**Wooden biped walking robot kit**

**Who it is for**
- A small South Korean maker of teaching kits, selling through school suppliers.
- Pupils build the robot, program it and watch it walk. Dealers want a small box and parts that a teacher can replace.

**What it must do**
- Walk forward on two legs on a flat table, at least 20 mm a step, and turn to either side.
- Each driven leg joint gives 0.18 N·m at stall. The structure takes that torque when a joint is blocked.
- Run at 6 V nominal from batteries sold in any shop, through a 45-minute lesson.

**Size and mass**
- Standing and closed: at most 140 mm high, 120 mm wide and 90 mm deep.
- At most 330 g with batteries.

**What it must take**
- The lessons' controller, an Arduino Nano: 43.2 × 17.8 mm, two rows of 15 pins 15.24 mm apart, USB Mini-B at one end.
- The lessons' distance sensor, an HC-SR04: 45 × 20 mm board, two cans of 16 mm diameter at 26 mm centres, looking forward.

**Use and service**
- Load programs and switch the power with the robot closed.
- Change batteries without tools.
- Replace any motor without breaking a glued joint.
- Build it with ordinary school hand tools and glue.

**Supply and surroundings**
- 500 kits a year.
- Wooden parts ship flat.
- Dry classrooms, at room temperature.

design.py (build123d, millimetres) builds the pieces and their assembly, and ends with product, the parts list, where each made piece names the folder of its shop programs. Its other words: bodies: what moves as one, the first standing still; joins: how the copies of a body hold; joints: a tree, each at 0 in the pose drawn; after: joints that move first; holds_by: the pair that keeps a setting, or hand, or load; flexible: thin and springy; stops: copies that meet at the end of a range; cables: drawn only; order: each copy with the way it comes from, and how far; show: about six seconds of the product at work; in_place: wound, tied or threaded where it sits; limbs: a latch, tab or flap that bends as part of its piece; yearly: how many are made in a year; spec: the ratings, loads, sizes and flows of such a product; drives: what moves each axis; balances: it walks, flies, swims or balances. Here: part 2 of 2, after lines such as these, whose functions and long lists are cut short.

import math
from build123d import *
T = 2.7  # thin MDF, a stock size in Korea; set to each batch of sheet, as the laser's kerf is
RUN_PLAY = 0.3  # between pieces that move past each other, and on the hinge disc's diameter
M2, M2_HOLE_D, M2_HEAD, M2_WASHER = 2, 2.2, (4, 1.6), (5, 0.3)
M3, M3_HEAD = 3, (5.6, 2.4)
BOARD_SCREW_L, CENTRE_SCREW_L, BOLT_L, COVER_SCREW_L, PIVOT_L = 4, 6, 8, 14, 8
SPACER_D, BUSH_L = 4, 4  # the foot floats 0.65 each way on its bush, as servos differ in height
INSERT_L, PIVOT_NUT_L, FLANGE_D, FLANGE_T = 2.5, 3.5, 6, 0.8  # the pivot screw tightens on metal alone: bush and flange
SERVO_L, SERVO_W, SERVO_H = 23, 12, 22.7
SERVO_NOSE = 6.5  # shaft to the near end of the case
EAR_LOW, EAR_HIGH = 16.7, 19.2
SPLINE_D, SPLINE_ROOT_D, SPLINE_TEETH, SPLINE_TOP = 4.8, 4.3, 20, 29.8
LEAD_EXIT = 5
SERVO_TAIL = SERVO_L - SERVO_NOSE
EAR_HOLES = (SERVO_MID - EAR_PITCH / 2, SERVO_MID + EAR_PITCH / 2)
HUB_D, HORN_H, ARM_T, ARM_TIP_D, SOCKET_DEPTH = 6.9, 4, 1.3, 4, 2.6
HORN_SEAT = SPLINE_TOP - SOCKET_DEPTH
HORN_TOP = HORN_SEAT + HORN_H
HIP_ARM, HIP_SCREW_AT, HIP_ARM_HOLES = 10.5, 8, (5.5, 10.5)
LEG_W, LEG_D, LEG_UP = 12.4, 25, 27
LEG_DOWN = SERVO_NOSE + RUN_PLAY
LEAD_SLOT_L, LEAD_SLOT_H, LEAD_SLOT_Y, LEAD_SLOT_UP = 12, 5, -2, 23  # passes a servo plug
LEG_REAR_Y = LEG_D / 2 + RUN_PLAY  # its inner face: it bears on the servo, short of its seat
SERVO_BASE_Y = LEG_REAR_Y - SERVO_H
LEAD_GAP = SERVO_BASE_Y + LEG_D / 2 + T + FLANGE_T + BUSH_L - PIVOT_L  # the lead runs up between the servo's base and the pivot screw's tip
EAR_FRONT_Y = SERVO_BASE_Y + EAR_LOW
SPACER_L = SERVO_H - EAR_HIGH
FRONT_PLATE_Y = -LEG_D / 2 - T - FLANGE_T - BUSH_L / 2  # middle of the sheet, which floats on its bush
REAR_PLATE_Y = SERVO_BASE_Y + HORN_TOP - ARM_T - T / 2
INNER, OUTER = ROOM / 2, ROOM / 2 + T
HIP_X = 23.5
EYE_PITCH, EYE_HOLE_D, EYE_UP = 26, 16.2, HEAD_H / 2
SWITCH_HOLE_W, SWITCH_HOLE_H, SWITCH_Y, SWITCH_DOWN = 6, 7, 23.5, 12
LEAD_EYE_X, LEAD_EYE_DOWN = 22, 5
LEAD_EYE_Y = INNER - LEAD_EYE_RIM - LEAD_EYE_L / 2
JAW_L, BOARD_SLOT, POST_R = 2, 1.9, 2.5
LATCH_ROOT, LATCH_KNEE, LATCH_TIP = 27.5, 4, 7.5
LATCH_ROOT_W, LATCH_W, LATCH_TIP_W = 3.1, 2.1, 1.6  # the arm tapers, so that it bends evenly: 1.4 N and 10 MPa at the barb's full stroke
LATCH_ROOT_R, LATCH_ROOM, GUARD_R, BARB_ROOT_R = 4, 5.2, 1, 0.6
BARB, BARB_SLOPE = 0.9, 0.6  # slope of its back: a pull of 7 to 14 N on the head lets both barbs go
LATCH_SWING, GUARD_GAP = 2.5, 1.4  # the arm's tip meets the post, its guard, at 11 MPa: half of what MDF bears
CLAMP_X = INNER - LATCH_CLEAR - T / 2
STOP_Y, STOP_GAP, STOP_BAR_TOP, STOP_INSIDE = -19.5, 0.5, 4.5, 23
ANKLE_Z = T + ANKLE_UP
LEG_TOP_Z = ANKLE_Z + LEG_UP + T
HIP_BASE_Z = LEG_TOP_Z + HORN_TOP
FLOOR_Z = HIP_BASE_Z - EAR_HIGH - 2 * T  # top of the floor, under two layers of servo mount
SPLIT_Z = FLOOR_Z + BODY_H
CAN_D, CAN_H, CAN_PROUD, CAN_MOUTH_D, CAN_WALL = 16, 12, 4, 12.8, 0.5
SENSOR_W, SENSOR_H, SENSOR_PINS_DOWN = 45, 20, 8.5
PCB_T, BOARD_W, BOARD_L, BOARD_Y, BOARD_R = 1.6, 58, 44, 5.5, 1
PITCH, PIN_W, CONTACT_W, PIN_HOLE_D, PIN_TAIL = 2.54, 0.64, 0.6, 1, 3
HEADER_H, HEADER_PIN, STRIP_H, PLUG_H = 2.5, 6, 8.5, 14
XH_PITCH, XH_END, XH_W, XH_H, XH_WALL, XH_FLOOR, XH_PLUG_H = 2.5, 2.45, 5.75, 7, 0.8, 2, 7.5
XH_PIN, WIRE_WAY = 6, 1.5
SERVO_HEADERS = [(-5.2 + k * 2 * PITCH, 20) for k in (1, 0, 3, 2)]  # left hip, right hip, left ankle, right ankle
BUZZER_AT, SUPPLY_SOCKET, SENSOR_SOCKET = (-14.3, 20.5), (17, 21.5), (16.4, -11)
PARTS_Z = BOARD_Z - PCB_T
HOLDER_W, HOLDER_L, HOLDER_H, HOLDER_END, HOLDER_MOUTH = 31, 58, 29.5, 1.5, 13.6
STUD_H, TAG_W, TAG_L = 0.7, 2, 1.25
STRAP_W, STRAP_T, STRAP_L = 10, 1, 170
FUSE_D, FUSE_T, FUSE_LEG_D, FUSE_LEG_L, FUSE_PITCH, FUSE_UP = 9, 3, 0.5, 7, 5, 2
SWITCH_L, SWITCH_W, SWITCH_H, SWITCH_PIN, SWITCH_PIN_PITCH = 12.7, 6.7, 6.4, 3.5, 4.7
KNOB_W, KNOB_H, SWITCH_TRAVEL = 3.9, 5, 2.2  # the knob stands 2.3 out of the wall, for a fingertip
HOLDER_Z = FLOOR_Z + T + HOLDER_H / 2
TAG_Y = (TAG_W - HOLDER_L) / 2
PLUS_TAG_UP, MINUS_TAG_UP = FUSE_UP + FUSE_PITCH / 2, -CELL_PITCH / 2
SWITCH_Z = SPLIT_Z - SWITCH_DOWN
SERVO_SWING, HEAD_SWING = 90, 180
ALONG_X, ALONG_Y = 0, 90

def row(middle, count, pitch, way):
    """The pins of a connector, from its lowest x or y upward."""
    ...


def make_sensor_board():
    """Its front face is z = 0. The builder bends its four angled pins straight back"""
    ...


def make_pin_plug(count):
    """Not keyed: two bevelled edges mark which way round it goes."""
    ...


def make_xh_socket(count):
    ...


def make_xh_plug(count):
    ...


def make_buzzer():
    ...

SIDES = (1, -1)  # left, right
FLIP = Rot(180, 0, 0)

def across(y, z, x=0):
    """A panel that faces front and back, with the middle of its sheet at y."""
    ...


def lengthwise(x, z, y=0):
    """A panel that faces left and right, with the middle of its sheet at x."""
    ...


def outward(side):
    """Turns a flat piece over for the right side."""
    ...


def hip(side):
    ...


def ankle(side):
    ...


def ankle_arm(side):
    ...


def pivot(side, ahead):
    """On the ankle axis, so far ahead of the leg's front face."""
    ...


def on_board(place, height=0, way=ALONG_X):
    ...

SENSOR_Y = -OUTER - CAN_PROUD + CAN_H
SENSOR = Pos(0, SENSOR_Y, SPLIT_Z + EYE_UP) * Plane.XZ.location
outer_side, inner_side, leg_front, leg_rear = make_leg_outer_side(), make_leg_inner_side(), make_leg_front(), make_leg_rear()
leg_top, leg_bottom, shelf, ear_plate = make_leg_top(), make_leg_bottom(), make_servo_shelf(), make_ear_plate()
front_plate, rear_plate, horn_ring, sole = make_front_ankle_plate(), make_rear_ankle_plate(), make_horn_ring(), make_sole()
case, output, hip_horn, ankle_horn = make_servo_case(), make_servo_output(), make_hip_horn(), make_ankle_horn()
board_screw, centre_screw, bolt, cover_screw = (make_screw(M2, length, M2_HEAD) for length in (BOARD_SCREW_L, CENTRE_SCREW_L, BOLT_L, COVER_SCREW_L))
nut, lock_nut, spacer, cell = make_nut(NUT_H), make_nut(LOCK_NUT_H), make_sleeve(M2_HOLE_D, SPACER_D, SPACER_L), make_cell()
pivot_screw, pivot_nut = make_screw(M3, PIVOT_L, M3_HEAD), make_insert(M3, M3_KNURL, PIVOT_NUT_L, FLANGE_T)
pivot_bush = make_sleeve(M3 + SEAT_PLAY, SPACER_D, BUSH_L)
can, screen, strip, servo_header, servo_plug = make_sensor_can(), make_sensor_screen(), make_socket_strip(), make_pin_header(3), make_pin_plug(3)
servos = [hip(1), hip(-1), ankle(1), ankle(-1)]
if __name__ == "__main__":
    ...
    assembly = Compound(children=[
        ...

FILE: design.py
        *[on_board(at, HEADER_H, ALONG_Y) * servo_plug for at in SERVO_HEADERS],  # Servo plug
        on_board(BUZZER_AT) * make_buzzer(),  # Buzzer-1
        on_board(SUPPLY_SOCKET) * make_xh_socket(2),  # Supply socket-1
        on_board(SUPPLY_SOCKET, XH_FLOOR) * make_xh_plug(2),  # Supply plug-1
        on_board(SENSOR_SOCKET) * make_xh_socket(4),  # Sensor socket-1
        on_board(SENSOR_SOCKET, XH_FLOOR) * make_xh_plug(4),  # Sensor board plug-1
        SENSOR * make_sensor_board(),  # Sensor board-1
        *[SENSOR * Pos(s * EYE_PITCH / 2, 0, 0) * can for s in SIDES],  # Sensor can
        *[SENSOR * Pos(s * EYE_PITCH / 2, 0, CAN_H / 2) * screen for s in SIDES],  # Sensor screen
        SENSOR * Pos(0, -SENSOR_PINS_DOWN, -PCB_T - HEADER_H) * FLIP * make_pin_plug(4),  # Sensor plug-1
        *[place * case for place in servos],  # Servo case
        *[place * output for place in [hip(1), hip(-1), ankle_arm(1), ankle_arm(-1)]],  # Servo output
        *[place * Pos(0, 0, HORN_TOP) * centre_screw for place in servos],  # Centre screw
        *[hip(s) * Pos(at, 0, EAR_LOW) * FLIP * bolt for s in SIDES for at in EAR_HOLES],  # Ear screw
        *[hip(s) * Pos(at, 0, EAR_HIGH + T) * nut for s in SIDES for at in EAR_HOLES],  # Ear nut
        *[hip(s) * Pos(0, 0, HORN_SEAT) * hip_horn for s in SIDES],  # Hip horn
        *[hip(s) * Pos(end * HIP_SCREW_AT, 0, HORN_TOP - ARM_T) * FLIP * bolt for s in SIDES for end in (1, -1)],  # Horn screw
        *[hip(s) * Pos(end * HIP_SCREW_AT, 0, HORN_TOP + T) * lock_nut for s in SIDES for end in (1, -1)],  # Horn nut
        *[Pos(s * HIP_X, 0, LEG_TOP_Z - T) * leg_top for s in SIDES],  # Leg top
        *[lengthwise(s * (HIP_X + (LEG_W + T) / 2), ANKLE_Z) * outer_side for s in SIDES],  # Leg outer side
        *[lengthwise(s * (HIP_X - (LEG_W + T) / 2), ANKLE_Z) * inner_side for s in SIDES],  # Leg inner side
        *[across(-(LEG_D + T) / 2, ANKLE_Z, s * HIP_X) * leg_front for s in SIDES],  # Leg front
        *[across(LEG_REAR_Y + T / 2, ANKLE_Z, s * HIP_X) * leg_rear for s in SIDES],  # Leg rear
        *[Pos(s * HIP_X, 0, ANKLE_Z - LEG_DOWN - T) * outward(s * wall) * leg_bottom for s in SIDES for wall in (1, -1)],  # Leg bottom
        *[Pos(s * HIP_X, 0, ANKLE_Z + SERVO_TAIL) * outward(s * wall) * shelf for s in SIDES for wall in (1, -1)],  # Servo shelf
        *[across(EAR_FRONT_Y - T / 2, ANKLE_Z, s * HIP_X) * ear_plate for s in SIDES],  # Ear plate
        *[ankle(s) * Pos(EAR_HOLES[1], 0, EAR_LOW - T) * FLIP * nut for s in SIDES],  # Cover nut
        *[ankle(s) * Pos(EAR_HOLES[1], 0, EAR_HIGH) * spacer for s in SIDES],  # Cover spacer
        *[ankle(s) * Pos(EAR_HOLES[1], 0, SERVO_H + T) * cover_screw for s in SIDES],  # Cover screw
        *[ankle_arm(s) * Pos(0, 0, HORN_SEAT) * ankle_horn for s in SIDES],  # Ankle horn
        *[across(REAR_PLATE_Y + T, ANKLE_Z, s * HIP_X) * outward(s) * horn_ring for s in SIDES],  # Horn ring
        *[across(REAR_PLATE_Y, ANKLE_Z, s * HIP_X) * outward(s) * rear_plate for s in SIDES],  # Rear ankle plate
        *[across(FRONT_PLATE_Y, ANKLE_Z, s * HIP_X) * outward(s) * front_plate for s in SIDES],  # Front ankle plate
        *[pivot(s, FLANGE_T + BUSH_L) * pivot_screw for s in SIDES],  # Pivot screw
        *[pivot(s, FLANGE_T) * pivot_bush for s in SIDES],  # Pivot bush
        *[pivot(s, 0) * pivot_nut for s in SIDES],  # Pivot nut
        *[Pos(s * HIP_X, (FRONT_PLATE_Y + REAR_PLATE_Y) / 2, 0) * outward(s) * sole for s in SIDES],  # Sole
    ])


# The product

UP, DOWN, LEFT, RIGHT, FRONT, REAR = [0, 0, 1], [0, 0, -1], [1, 0, 0], [-1, 0, 0], [0, -1, 0], [0, 1, 0]
CUT_PIECES = ["Head top", "Head front", "Head rear", "Head left side", "Head right side", "Hinge disc", "Latch clamp", "Board pad",
              "Body floor", "Body front", "Body rear", "Body left side", "Body right side", "Lower servo mount", "Upper servo mount", "Switch plate",
              "Leg top", "Leg outer side", "Leg inner side", "Leg front", "Leg rear", "Leg bottom", "Servo shelf", "Ear plate",
              "Front ankle plate", "Rear ankle plate", "Horn ring", "Sole", "Holder stop", "Holder guide", "Switch stop", "Lead guide"]
SERVO_STALL, SERVO_SPEED = 0.18, 500  # N m; degrees a second
SERVO = f"micro servo SG90, 4.8 to 6 V, {SERVO_STALL} N m"
SONAR = "ultrasonic distance sensor HC-SR04, 5 V 15 mA"
SLIDE_SWITCH = f"slide switch SS-12D10 G{KNOB_H}, 3 A"
LIMBS = [("left", 1, 1), ("right", -1, 2)]  # name, side, copy number


def copies(name, count):
    return [f"{name}-{k + 1}" for k in range(count)]


def pair(name, n):
    """The two copies on the left (1) or the right (2)."""
    return [f"{name}-{2 * n - 1}", f"{name}-{2 * n}"]


def joined(how, first, *others):
    return [[first, other, how] for other in others]


def put(names, way=None, travel=30):
    return {"put": [names] if isinstance(names, str) else names, **({"from": way, "travel": travel} if way else {})}


def leg_copies(n):
    return [*(f"{name}-{n}" for name in ("Leg top", "Leg outer side", "Leg inner side", "Leg front", "Leg rear", "Ear plate", "Cover nut", "Cover spacer", "Cover screw",
                                        "Hip horn", "Servo output", "Centre screw", "Pivot screw", "Pivot bush", "Pivot nut")),
            *(copy for name in ("Leg bottom", "Servo shelf", "Horn screw", "Horn nut") for copy in pair(name, n)), f"Servo case-{n + 2}"]


def foot_copies(n):
    return [*(f"{name}-{n}" for name in ("Sole", "Front ankle plate", "Rear ankle plate", "Horn ring", "Ankle horn")),
            f"Servo output-{n + 2}", f"Centre screw-{n + 2}"]


def leg_sides(n):
    """The outer and the inner side, each with its two rails."""
    return list(zip((f"Leg outer side-{n}", f"Leg inner side-{n}"), pair("Leg bottom", n), pair("Servo shelf", n)))


def limb_joins(n):
    return [*joined("glue", f"Lower servo mount-{n}", "Body floor-1", *pair("Upper servo mount", n)),
            *(join for guide, mount in zip(pair("Holder guide", n), pair("Upper servo mount", n))
              for join in joined("glue", guide, mount, f"Lower servo mount-{n}", "Body floor-1")),
            *(join for wall, *rails in leg_sides(n) for join in joined("glue", wall, *rails, f"Leg top-{n}", f"Leg front-{n}", f"Ear plate-{n}")),
            *joined("glue", f"Leg front-{n}", f"Leg top-{n}"),
            *joined("press", f"Leg front-{n}", f"Pivot nut-{n}"),
            *joined("glue", f"Ear plate-{n}", f"Cover nut-{n}", *pair("Servo shelf", n)),
            *joined("glue", f"Leg rear-{n}", f"Cover spacer-{n}"),
            *joined("glue", f"Rear ankle plate-{n}", f"Horn ring-{n}"),
            *joined("glue", f"Sole-{n}", f"Front ankle plate-{n}", f"Rear ankle plate-{n}", f"Horn ring-{n}")]


def group(name, *steps):
    return {"group": name, "steps": list(steps)}


def hip_order(name, n):
    """The mount is threaded on the guides' tabs upside down, takes its nuts, and is shut by the floor."""
    return [group(f"{name} guides", put(f"Lower servo mount-{n}"), put(pair("Upper servo mount", n), UP), put(pair("Holder guide", n), UP), put(pair("Ear nut", n), DOWN)),
            put(f"@{name} guides", UP), put([f"Servo case-{n}", f"Servo output-{n}"], UP), put(pair("Ear screw", n), UP)]


def limb_order(name, side, n):
    """The wooden parts are glued first; servo, leg and foot then go on with screws alone, and come off the same way."""
    outside, inside = [side, 0, 0], [-side, 0, 0]
    (outer, *outer_rails), (inner, *inner_rails) = leg_sides(n)
    return [group(f"{name} hip", put(f"Leg top-{n}"), put(f"Hip horn-{n}", UP), put(pair("Horn screw", n), UP), put(pair("Horn nut", n), DOWN)),
            group(f"{name} leg front", put(f"Leg front-{n}"), put(f"Pivot nut-{n}", FRONT)),
            group(f"{name} inner wall", put(inner), put(inner_rails, outside)),
            group(f"{name} leg", put(outer), put(outer_rails, inside), put(f"@{name} leg front", inside), put(f"Ear plate-{n}", inside),
                  put(f"Cover nut-{n}", inside), put(f"@{name} inner wall", inside), put(f"@{name} hip", UP)),
            group(f"{name} leg cover", put(f"Leg rear-{n}"), put(f"Cover screw-{n}", REAR), put(f"Cover spacer-{n}", FRONT)),  # the screw places the spacer
            group(f"{name} foot", put(f"Sole-{n}"), put([f"Front ankle plate-{n}", f"Rear ankle plate-{n}"], UP), put(f"Horn ring-{n}", UP)),
            put(f"@{name} leg", DOWN), put(f"Centre screw-{n}", DOWN, 50),
            put([f"Servo case-{n + 2}", f"Servo output-{n + 2}"], REAR), put(f"@{name} leg cover", REAR),
            put(f"@{name} foot", DOWN), put(f"Pivot bush-{n}", FRONT), put(f"Pivot screw-{n}", FRONT),
            put(f"Ankle horn-{n}", REAR), put(f"Centre screw-{n + 2}", REAR)]


HEADERS = [*copies("Socket strip", 2), *copies("Servo header", 4), "Supply socket-1", "Sensor socket-1"]
PLUGS = [*copies("Servo plug", 4), "Supply plug-1", "Sensor board plug-1"]
SENSOR_COPIES = ["Sensor board-1", *copies("Sensor can", 2), *copies("Sensor screen", 2)]
HEAD_WALLS = ["Head left side-1", "Head right side-1", "Head front-1", "Head rear-1"]
BODY_WALLS = ["Body left side-1", "Body right side-1", "Body front-1", "Body rear-1"]

# Wiring
WIRE_D, SUPPLY_WIRE_D = 1, 1.3
BEND = 3.1  # diameters
SERVO_CORES = {-1: "orange", 0: "red", 1: "brown"}  # signal, plus, ground
CORE_STEP = (0.85, 0.6, 0.85)  # from one core of a servo lead to the next
PIN_TIP_Z = PARTS_Z - HEADER_H - HEADER_PIN
XH_TIP_Z = PARTS_Z - XH_PIN

# Each wire rises through a lead guide, and crosses into the head by a slack loop: its height above the split, and the y at which it turns back
HIP_LOOP, ANKLE_LOOP, MINUS_LOOP, PLUS_LOOP = (1.7, 7), (4.7, 11), (7.5, 7), (9.5, 10)
FRONT_LANE, REAR_LANE = LEAD_EYE_Y - 2.6, LEAD_EYE_Y + 2.8
SERVO_LANE, SUPPLY_LANE, RETURN_LANE, CORNER_LANE = LEAD_EYE_X - 1.1, LEAD_EYE_X + 1, LEAD_EYE_X - 10, HOLDER_W / 2 + 2.6


def wire(d, colour, corners):
    """A wire through corners (body, x, y, z), each rounded."""
    points = [Vector(*corner[1:]) for corner in corners]
    ways = [(b - a).normalized() for a, b in zip(points, points[1:])]
    through = [(corners[0][0], points[0], ways[0])]
    for corner, point, before, after in zip(corners[1:], points[1:], ways, ways[1:]):
        back = BEND * d * math.tan(math.radians(before.get_angle(after)) / 2)
        through += [(corner[0], point - before * back, before), (corner[0], point + after * back, after)]
    through.append((corners[-1][0], points[-1], ways[-1]))
    apart = [b for a, b in zip([None, *through], through) if a is None or (b[1] - a[1]).length > 0.3]
    return {"d": d, "finish": f"{colour} plastic",
            "through": [[body, [round(v, 2) for v in point], [round(v, 3) for v in way]] for body, point, way in apart]}


def slack_loop(riser, loop, pole, plug_z=PIN_TIP_Z, return_x=None):
    z, turn_y = SPLIT_Z + loop[0], loop[1]
    return [("body", *riser, z), ("body", riser[0], turn_y, z), ("head", return_x or pole[0], turn_y, z), ("head", *pole, z), ("head", *pole, plug_z)]


def through_guide(side, lane, loop, header):
    """Up a rear corner, past the switch, through the lead guide and on to the plug."""
    under = SPLIT_Z - LEAD_EYE_DOWN
    return [("body", side * CORNER_LANE, lane, under - 6), ("body", side * SERVO_LANE, lane, under - 1), *slack_loop((side * SERVO_LANE, lane), loop, header)]


def servo_lead(side, flat, corners):
    """Three cores side by side, which lie flat for so many corners from the servo, and fan out to the poles of their plug."""
    cores = []
    for k, colour in SERVO_CORES.items():
        step = [k * size * way for size, way in zip(CORE_STEP, (-side, 1, -1))]
        own = [[body, *(v + d for v, d in zip(point, (-k * side * WIRE_D, 0, 0) if at < flat else step))] for at, (body, *point) in enumerate(corners)]
        own[-1][1:] = corners[-1][1], corners[-1][2] + k * PITCH, corners[-1][3]
        own[-2][1:3] = own[-1][1:3]
        cores.append(wire(WIRE_D, colour, own))
    return cores


def hip_lead(side, n):
    """What it has to spare lies folded in the rear corner, under the lead guide."""
    z, fold_x, front, rear, low, high = HIP_BASE_Z - LEAD_EXIT, side * (HIP_X + 1.2), FRONT_LANE - 2.5, INNER - 2, FLOOR_Z + 2.5, FLOOR_Z + 13
    return servo_lead(side, 1, [("body", side * HIP_X, SERVO_NOSE, z), ("body", fold_x, front, z), ("body", fold_x, front, low), ("body", fold_x, rear, low),
                                ("body", fold_x, rear, high), ("body", fold_x, FRONT_LANE, high), ("body", side * CORNER_LANE, FRONT_LANE, high),
                                *through_guide(side, FRONT_LANE, HIP_LOOP, SERVO_HEADERS[n - 1])])


def ankle_lead(name, side, n):
    """Round the servo's base and straight up behind the pivot, out of the leg in a hanging loop, and under the cells to the rear corner."""
    leg, x, exit_y, gap_y = f"{name} leg", side * HIP_X, SERVO_BASE_Y + LEAD_EXIT, SERVO_BASE_Y - LEAD_GAP * 0.6
    case_end, slot, duct = ANKLE_Z - SERVO_NOSE, ANKLE_Z + LEAD_SLOT_UP, FLOOR_Z + T / 2
    dip, sag = case_end - 3.5, slot - 12
    lane_x, loop_x, floor_x = x - side * 4.7, side * 10, side * 3
    return servo_lead(side, 4, [(leg, x, exit_y, case_end), (leg, x, exit_y, dip), (leg, x, gap_y, dip), (leg, x, gap_y, ANKLE_Z + 6),
                                (leg, lane_x, gap_y, ANKLE_Z + 15), (leg, lane_x, gap_y, slot), (leg, lane_x, 0, slot), (leg, loop_x, 0, slot), (leg, loop_x, 0, sag),
                                ("body", floor_x, 0, sag), ("body", floor_x, 0, duct), ("body", floor_x, REAR_LANE, duct), ("body", side * CORNER_LANE, REAR_LANE, duct),
                                *through_guide(side, REAR_LANE, ANKLE_LOOP, SERVO_HEADERS[n + 1])])


def sensor_wires():
    z, seat = SPLIT_Z + EYE_UP - SENSOR_PINS_DOWN, SENSOR_Y + PCB_T + HEADER_H
    ends = zip(row((0, seat + HEADER_PIN), 4, PITCH, ALONG_X)[::-1], row(SENSOR_SOCKET, 4, XH_PITCH, ALONG_X), ("black", "green", "yellow", "red"))
    return [wire(WIRE_D, colour, [("head", *pin, z), ("head", pin[0], turn_y := seat + PLUG_H + 3.6 + 1.2 * k, z), ("head", pole[0], turn_y, z),
                                  ("head", *pole, z), ("head", *pole, XH_TIP_Z)]) for k, (pin, pole, colour) in enumerate(ends)]


def supply_wires():
    """Fuse to switch, switch to plug, and holder to plug. They run along the holder's side, and are long enough to lift it out."""
    side, fuse_z, tag_z = HOLDER_W / 2, HOLDER_Z + FUSE_UP - FUSE_PITCH / 2, HOLDER_Z + MINUS_TAG_UP
    plus_x, plus_z, minus_x, minus_z, riser_y, on_pin = side + 3.8, HIP_BASE_Z + 1.5, side + 5.4, HIP_BASE_Z + 3.4, FRONT_LANE - 0.3, 0.4
    plus, minus = row(SUPPLY_SOCKET, 2, XH_PITCH, ALONG_X)
    return [wire(SUPPLY_WIRE_D, "red", [("body", side + FUSE_T / 2, TAG_Y, fuse_z), ("body", plus_x, TAG_Y, fuse_z + 2), ("body", plus_x, TAG_Y, plus_z),
                                        ("body", plus_x, SERVO_NOSE + 2, plus_z), ("body", plus_x, SERVO_NOSE + 6, SWITCH_Z - 6),
                                        ("body", SUPPLY_LANE, SWITCH_Y - 5, SWITCH_Z), ("body", SUPPLY_LANE, SWITCH_Y - on_pin, SWITCH_Z)]),
            wire(SUPPLY_WIRE_D, "red", [("body", SUPPLY_LANE, SWITCH_Y, SWITCH_Z + SWITCH_PIN_PITCH + on_pin),
                                        *slack_loop((SUPPLY_LANE, SWITCH_Y), PLUS_LOOP, plus, XH_TIP_Z, RETURN_LANE)]),
            wire(SUPPLY_WIRE_D, "black", [("body", side + TAG_L, TAG_Y, tag_z), ("body", minus_x, TAG_Y, tag_z), ("body", minus_x, TAG_Y, minus_z),
                                          ("body", minus_x, 0, minus_z), ("body", SUPPLY_LANE, riser_y - 8, minus_z), ("body", SUPPLY_LANE, riser_y, minus_z),
                                          *slack_loop((SUPPLY_LANE, riser_y), MINUS_LOOP, minus, XH_TIP_Z, RETURN_LANE)])]


cables = [*(core for name, side, n in LIMBS for core in (*hip_lead(side, n), *ankle_lead(name, side, n))), *sensor_wires(), *supply_wires()]

# The gait: roll of the standing ankle and of the pushing one as the robot tips, roll while it stands on one sole, and the hips' swing
TIP, PUSH, LEAN, STEP = 20, 60, 22, 30


def pace(side, swing):
    """The far foot's outer edge pushes the weight over onto this side's sole. It then lifts, swings forward, reaches down and lets the robot upright."""
    stands, free = ("left", "right")[::side]
    tipped, lifted, upright = ({f"{stands} ankle": -side * a, f"{free} ankle": -side * b} for a, b in ((TIP, PUSH), (LEAN, LEAN), (0, 0)))
    swung = {"left hip": -side * swing, "right hip": -side * swing}
    return [{"move": move, "seconds": seconds} for move, seconds in ((tipped, 0.4), (lifted, 0.15), (swung, 0.35), (tipped, 0.15), (upright, 0.35))]


product = {
    "name": "Wooden biped walking robot kit",
    "yearly": 500,
    "pieces": {
        **{name: {"folder": name.lower().replace(" ", "_"), "material": "MDF", "finish": "MDF"} for name in CUT_PIECES},
        "Expansion board": {"folder": "expansion_board", "material": "FR4", "finish": "black plastic"},  # black solder mask
        "Servo case": {"bought": SERVO, "finish": "#1f45b5 plastic", "material": "ABS", "grams": 8.5},
        "Servo output": {"bought": SERVO, "finish": "white plastic", "material": "acetal (POM)", "grams": 0.5,
                         "threads": [{"male": False, "d": 2, "pitch": 0.4, "from": [0, 0, SPLINE_TOP], "to": [0, 0, SPLINE_TOP - CENTRE_SCREW_L]}]},
        "Hip horn": {"bought": "two-arm servo horn, 20-tooth spline", "finish": "white plastic", "material": "PA6", "grams": 0.3},
        "Ankle horn": {"bought": "one-arm servo horn, 20-tooth spline", "finish": "white plastic", "material": "PA6", "grams": 0.2},
        # Screws in plain nuts and inserts take a removable, plastics-safe thread lock. The centre screws form their own thread in the shafts
        **{name: {"bought": f"ISO7045 M2x{length}"} for name, length in (("Centre screw", CENTRE_SCREW_L), ("Board screw", BOARD_SCREW_L),
                                                                         ("Horn screw", BOLT_L), ("Ear screw", BOLT_L), ("Cover screw", COVER_SCREW_L))},
        **{name: {"bought": "ISO4032 M2"} for name in ("Ear nut", "Cover nut")},
        "Horn nut": {"bought": "ISO10511 M2"},
        "Cover spacer": {"bought": f"brass spacer for M2, {SPACER_D} x {SPACER_L:g}", "finish": "brass", "material": "brass C360"},
        "Board washer": {"bought": "ISO7089 M2"},
        "Board insert": {"bought": f"knurled press-in brass nut, M2, {INSERT_L} long", "finish": "brass", "material": "brass C360",
                         "threads": [{"male": False, "d": M2, "pitch": 0.4, "from": [0, 0, 0], "to": [0, 0, -INSERT_L]}]},
        "Pivot screw": {"bought": f"ISO7045 M3x{PIVOT_L}", "finish": "chrome"},
        "Pivot bush": {"bought": f"brass spacer for M3, {SPACER_D} x {BUSH_L}", "finish": "brass", "material": "brass C360"},
        "Pivot nut": {"bought": f"knurled press-in brass nut with flange, M3, {PIVOT_NUT_L} long", "finish": "brass", "material": "brass C360",
                      "threads": [{"male": False, "d": M3, "pitch": 0.5, "from": [0, 0, FLANGE_T], "to": [0, 0, FLANGE_T - PIVOT_NUT_L]}]},
        "Sensor board": {"bought": SONAR, "finish": "#1c4f9c plastic", "material": "FR4", "grams": 4.5},
        "Sensor can": {"bought": SONAR, "finish": "aluminium", "material": "aluminium 5052-H32", "grams": 1.8},
        "Sensor screen": {"bought": SONAR, "finish": "black plastic", "material": "ABS", "grams": 0.2},
        "Controller": {"bought": "Arduino Nano V3 controller module, 5 V", "finish": "#14608a plastic", "material": "FR4", "grams": 7},
        "Socket strip": {"bought": "socket strip 1x15, 2.54 mm", "finish": "black plastic", "grams": 1.1},
        "Servo header": {"bought": "pin header 1x3, 2.54 mm, 3 A", "finish": "yellow plastic", "grams": 0.2},
        "Servo plug": {"bought": "servo plug JR, 3 poles, 3 A", "finish": "black plastic", "grams": 0.4},
        "Sensor plug": {"bought": "jumper plug 1x4, 2.54 mm", "finish": "black plastic", "grams": 0.5},
        "Supply socket": {"bought": "socket JST B2B-XH-A, 3 A", "finish": "white plastic", "grams": 0.3},
        "Supply plug": {"bought": "plug JST XHP-2, 3 A", "finish": "white plastic", "grams": 0.2},
        "Sensor socket": {"bought": "socket JST B4B-XH-A", "finish": "white plastic", "grams": 0.5},
        "Sensor board plug": {"bought": "plug JST XHP-4", "finish": "white plastic", "grams": 0.4},
        "Battery holder": {"bought": "battery holder 4 x AA, two over two, with solder tags", "finish": "black plastic", "material": "PP", "grams": 13},
        "Fuse": {"bought": "resettable fuse PTC, radial, 16 V 2 A", "finish": "yellow plastic", "grams": 0.4},
        "Holder strap": {"bought": f"hook-and-loop strap {STRAP_W} x {STRAP_L}", "finish": "black plastic", "material": "fabric", "flexible": True, "grams": 0.8},
        "Cell": {"bought": "CELL AA", "grams": 23},  # alkaline
        "Switch body": {"bought": SLIDE_SWITCH, "finish": "black plastic", "grams": 1.2},
        "Switch slider": {"bought": SLIDE_SWITCH, "finish": "black plastic", "grams": 0.2},
        "Buzzer": {"bought": "buzzer 12 mm, 5 V 25 mA", "finish": "black plastic", "material": "ABS", "grams": 1.6},
    },
    "bodies": {
        "body": ["Body floor-1", *BODY_WALLS],
        "head": ["Head top-1", *HEAD_WALLS, *copies("Hinge disc", 2), *copies("Latch clamp", 2), "Holder stop-1", *copies("Board pad", 2), *copies("Board insert", 2),
                 *copies("Board washer", 2), *copies("Board screw", 2), "Expansion board-1", "Controller-1", "Buzzer-1", *HEADERS, *PLUGS, *SENSOR_COPIES, "Sensor plug-1"],
        **{f"{name} leg": leg_copies(n) for name, _, n in LIMBS},
        **{f"{name} foot": foot_copies(n) for name, _, n in LIMBS},
        "switch knob": ["Switch slider-1"],
    },
    "joins": [
        # Wood takes PVA, and nuts and spacers a drop of epoxy; sensor, switch and switch stop take hot-melt, which peels off to change them
        *joined("glue", "Body floor-1", *BODY_WALLS),
        *(join for side in BODY_WALLS[:2] for join in joined("glue", side, *BODY_WALLS[2:])),
        *joined("glue", "Body rear-1", *copies("Lead guide", 2), "Switch plate-1", "Switch stop-1"),
        *joined("glue", "Switch plate-1", "Body left side-1", "Switch body-1"),
        *joined("rests", "Battery holder-1", *copies("Lower servo mount", 2)),  # it lifts out when the head is open and the strap undone
        *joined("tie", "Holder strap-1", "Battery holder-1", "Body floor-1"),
        *joined("solder", "Battery holder-1", "Fuse-1"),  # one leg on the plus tag
        *joined("snap", "Battery holder-1", *copies("Cell", 4)),
        *joined("glue", "Head top-1", *HEAD_WALLS, *copies("Board pad", 2), *copies("Latch clamp", 2), "Holder stop-1"),
        *(join for side, corner in zip(HEAD_WALLS, copies("Board pad", 2)) for join in joined("glue", side, *HEAD_WALLS[2:], corner, "Holder stop-1")),
        *joined("glue", "Holder stop-1", *copies("Latch clamp", 2)),
        *joined("glue", "Head rear-1", *copies("Hinge disc", 2)),
        *joined("glue", "Head front-1", *copies("Sensor can", 2)),
        *([f"Board pad-{n}", f"Board insert-{n}", "press"] for n in (1, 2)),
        *joined("solder", "Expansion board-1", *HEADERS, "Buzzer-1"),
        # Controller and plugs are held by their spring contacts, and pull off by hand
        *joined("press", "Controller-1", *HEADERS[:2]),
        *([plug, header, "press"] for plug, header in zip(PLUGS, HEADERS[2:])),
        *joined("press", "Sensor plug-1", "Sensor board-1"),
        *limb_joins(1), *limb_joins(2),
    ],
    "joints": [
        # Hips and ankles have the servo's whole travel; walking takes 30 degrees each way at the hips, and 60 at the ankles.
        *({"name": f"{name} hip", "type": "hinge", "on": "body", "moves": f"{name} leg", "at": [side * HIP_X, 0, LEG_TOP_Z], "axis": UP,
           "range": [-SERVO_SWING, SERVO_SWING]} for name, side, _ in LIMBS),
        *({"name": f"{name} ankle", "type": "hinge", "on": f"{name} leg", "moves": f"{name} foot", "at": [side * HIP_X, 0, ANKLE_Z], "axis": REAR,
           "range": [-SERVO_SWING, SERVO_SWING]} for name, side, _ in LIMBS),
        # The barbs hold the head shut, and its weight holds it right open. No finger works the latches: a pull on the head cams them aside
        {"name": "head", "type": "hinge", "on": "body", "moves": "head", "at": [0, OUTER, SPLIT_Z], "axis": RIGHT, "range": [0, HEAD_SWING],
         "after": {f"{name} latch": LATCH_SWING for name, _, _ in LIMBS}, "holds_by": "hand"},
        {"name": "power", "type": "slide", "on": "body", "moves": "switch knob", "at": [INNER, SWITCH_Y, SWITCH_Z], "axis": UP, "range": [0, SWITCH_TRAVEL],
         "holds_by": ["Switch slider-1", "Switch body-1"]},
    ],
    "limbs": [{"name": f"{name} latch", "of": f"Latch clamp-{n}", "box": [[-OUTER, -LATCH_TIP - 1, -1], [LATCH_ROOT_W - INNER, LATCH_ROOT - LATCH_ROOT_R, T + 1]],
               "at": [side * CLAMP_X, LATCH_ROOT_W / 2 - INNER, SPLIT_Z + LATCH_ROOT - LATCH_ROOT_R], "axis": LEFT, "range": [0, LATCH_SWING]} for name, side, n in LIMBS],
    "stops": [{"joint": "head", "at": 0, "between": ["Head front-1", "Body front-1"]},
              {"joint": "head", "at": HEAD_SWING, "between": ["Head rear-1", "Body rear-1"]},
              *({"joint": "power", "at": at, "between": ["Switch slider-1", "Switch body-1"]} for at in (0, SWITCH_TRAVEL))],
    "drives": [{"joint": f"{name} {joint}", "by": [f"Servo case-{n + k}", f"Servo output-{n + k}"], "rated": SERVO_STALL / 2, "peak": SERVO_STALL, "speed": SERVO_SPEED}
               for joint, k in (("hip", 0), ("ankle", 2)) for name, _, n in LIMBS],
    "balances": True,  # it walks by leaning onto one sole, with no sensor for its balance
    # Servo rail: 6 V from four AA cells, through the resettable fuse on the holder's plus tag (holds 2 A, trips at 4 A), the 3 A switch and J1; 470 uF across it.
    #   0.8 A walking, 2.8 A with all four servos stalled. The switch is the stop: D1 keeps USB power off this rail.
    # Logic rail: 5 V, 60 mA, from USB, or from the servo rail through the step-up converter U2 (6.1 V out, down to 2 V in) and the regulator U1.
    #   It stays at 5 V when four servos start on half-used cells and pull their rail down to 3.3 V.
    # Each servo has its own driver and potentiometer, and a lead of three cores:
    #   left hip J2 (pin D2), right hip J3 (D3), left ankle J4 (D4), right ankle J5 (D5).
    # Sensor: four wires to J6 (5 V, trigger D8, echo D9, ground). The buzzer BZ1 stands on the board (servo rail, and Q1, switched by D12).
    # Solder joints on holder, fuse and switch are sleeved. Hot-melt tacks the leads in their guides: it takes any pull, and leaves the loops
    #   just the length that the open head needs; all spare length is folded under the guides
    "cables": cables,

    "order": [
        put("Body floor-1"), *(step for name, _, n in LIMBS for step in hip_order(name, n)),
        group("rear wall", put("Body rear-1"), put([*copies("Lead guide", 2), "Switch plate-1"], FRONT), put("Switch stop-1", FRONT),
              put(["Switch body-1", "Switch slider-1"], LEFT)),
        put("Body front-1", FRONT), put("@rear wall", REAR),
        group("battery", put("Battery holder-1"), put("Fuse-1", LEFT), put(["Cell-1", "Cell-2"], UP), put(["Cell-3", "Cell-4"], DOWN)),
        put("@battery", UP, 40), {"put": ["Holder strap-1"], "in_place": "threaded"},
        group("boards", put("Expansion board-1"), put([*HEADERS, "Buzzer-1"], DOWN), put("Controller-1", DOWN)),
        group("latches", put("Holder stop-1"), put("Latch clamp-1", LEFT), put("Latch clamp-2", RIGHT)),
        group("head", put("Head top-1"), put("Head left side-1", LEFT), put("Head right side-1", RIGHT), put("Head rear-1", REAR), put("Head front-1", FRONT),
              put(copies("Board pad", 2), DOWN, 40), {"put": ["@latches"], "path": [[0, BARB + RUN_PLAY, 0], [0, 0, -40]]},
              put(copies("Board insert", 2), DOWN), {"put": SENSOR_COPIES, "path": [[0, OUTER + CAN_PROUD + STOP_Y + T, 0], [0, 0, -40]]},
              {"put": ["@boards"], "path": [[0, JAW_L + RUN_PLAY, 0], [0, 0, -40]]}, put(copies("Board washer", 2), DOWN), put(copies("Board screw", 2), DOWN),
              {"put": ["Sensor plug-1"], "path": [[0, HEADER_PIN + RUN_PLAY, 0], [0, 0, -20]]}, put(PLUGS, DOWN)),
        {"put": ["@head"], "path": [[0, BARB + RUN_PLAY, 0], [0, 0, 30]]},
        put("Body left side-1", LEFT), put("Body right side-1", RIGHT), put("Hinge disc-1", LEFT), put("Hinge disc-2", RIGHT),
        # The robot now has power, and the controller holds each servo at mid-travel while its horn goes on. The holder lifts out for the ankle leads
        *(step for limb in LIMBS for step in limb_order(*limb)),
    ],
    "show": [
        {"move": {"power": SWITCH_TRAVEL}, "seconds": 0.2},
        *pace(1, STEP), *pace(-1, STEP), *pace(1, 0),
        {"move": {"left hip": SERVO_SWING / 2, "right hip": SERVO_SWING / 2}, "seconds": 0.2},
        {"move": {"left hip": -SERVO_SWING / 2, "right hip": -SERVO_SWING / 2}, "seconds": 0.35},
        {"move": {"left hip": 0, "right hip": 0}, "seconds": 0.2},
        {"move": {"left latch": LATCH_SWING, "right latch": LATCH_SWING}, "seconds": 0.1},
        {"move": {"head": 100}, "seconds": 0.6},
        {"move": {"head": 0}, "seconds": 0.6},
        {"move": {"left latch": 0, "right latch": 0}, "seconds": 0.1},
    ],
    "spec": {"grams": 290,
             "volts": 6, "loads": [{"joint": f"left {joint}", "newton_metres": SERVO_STALL} for joint in ("hip", "ankle")]},
}
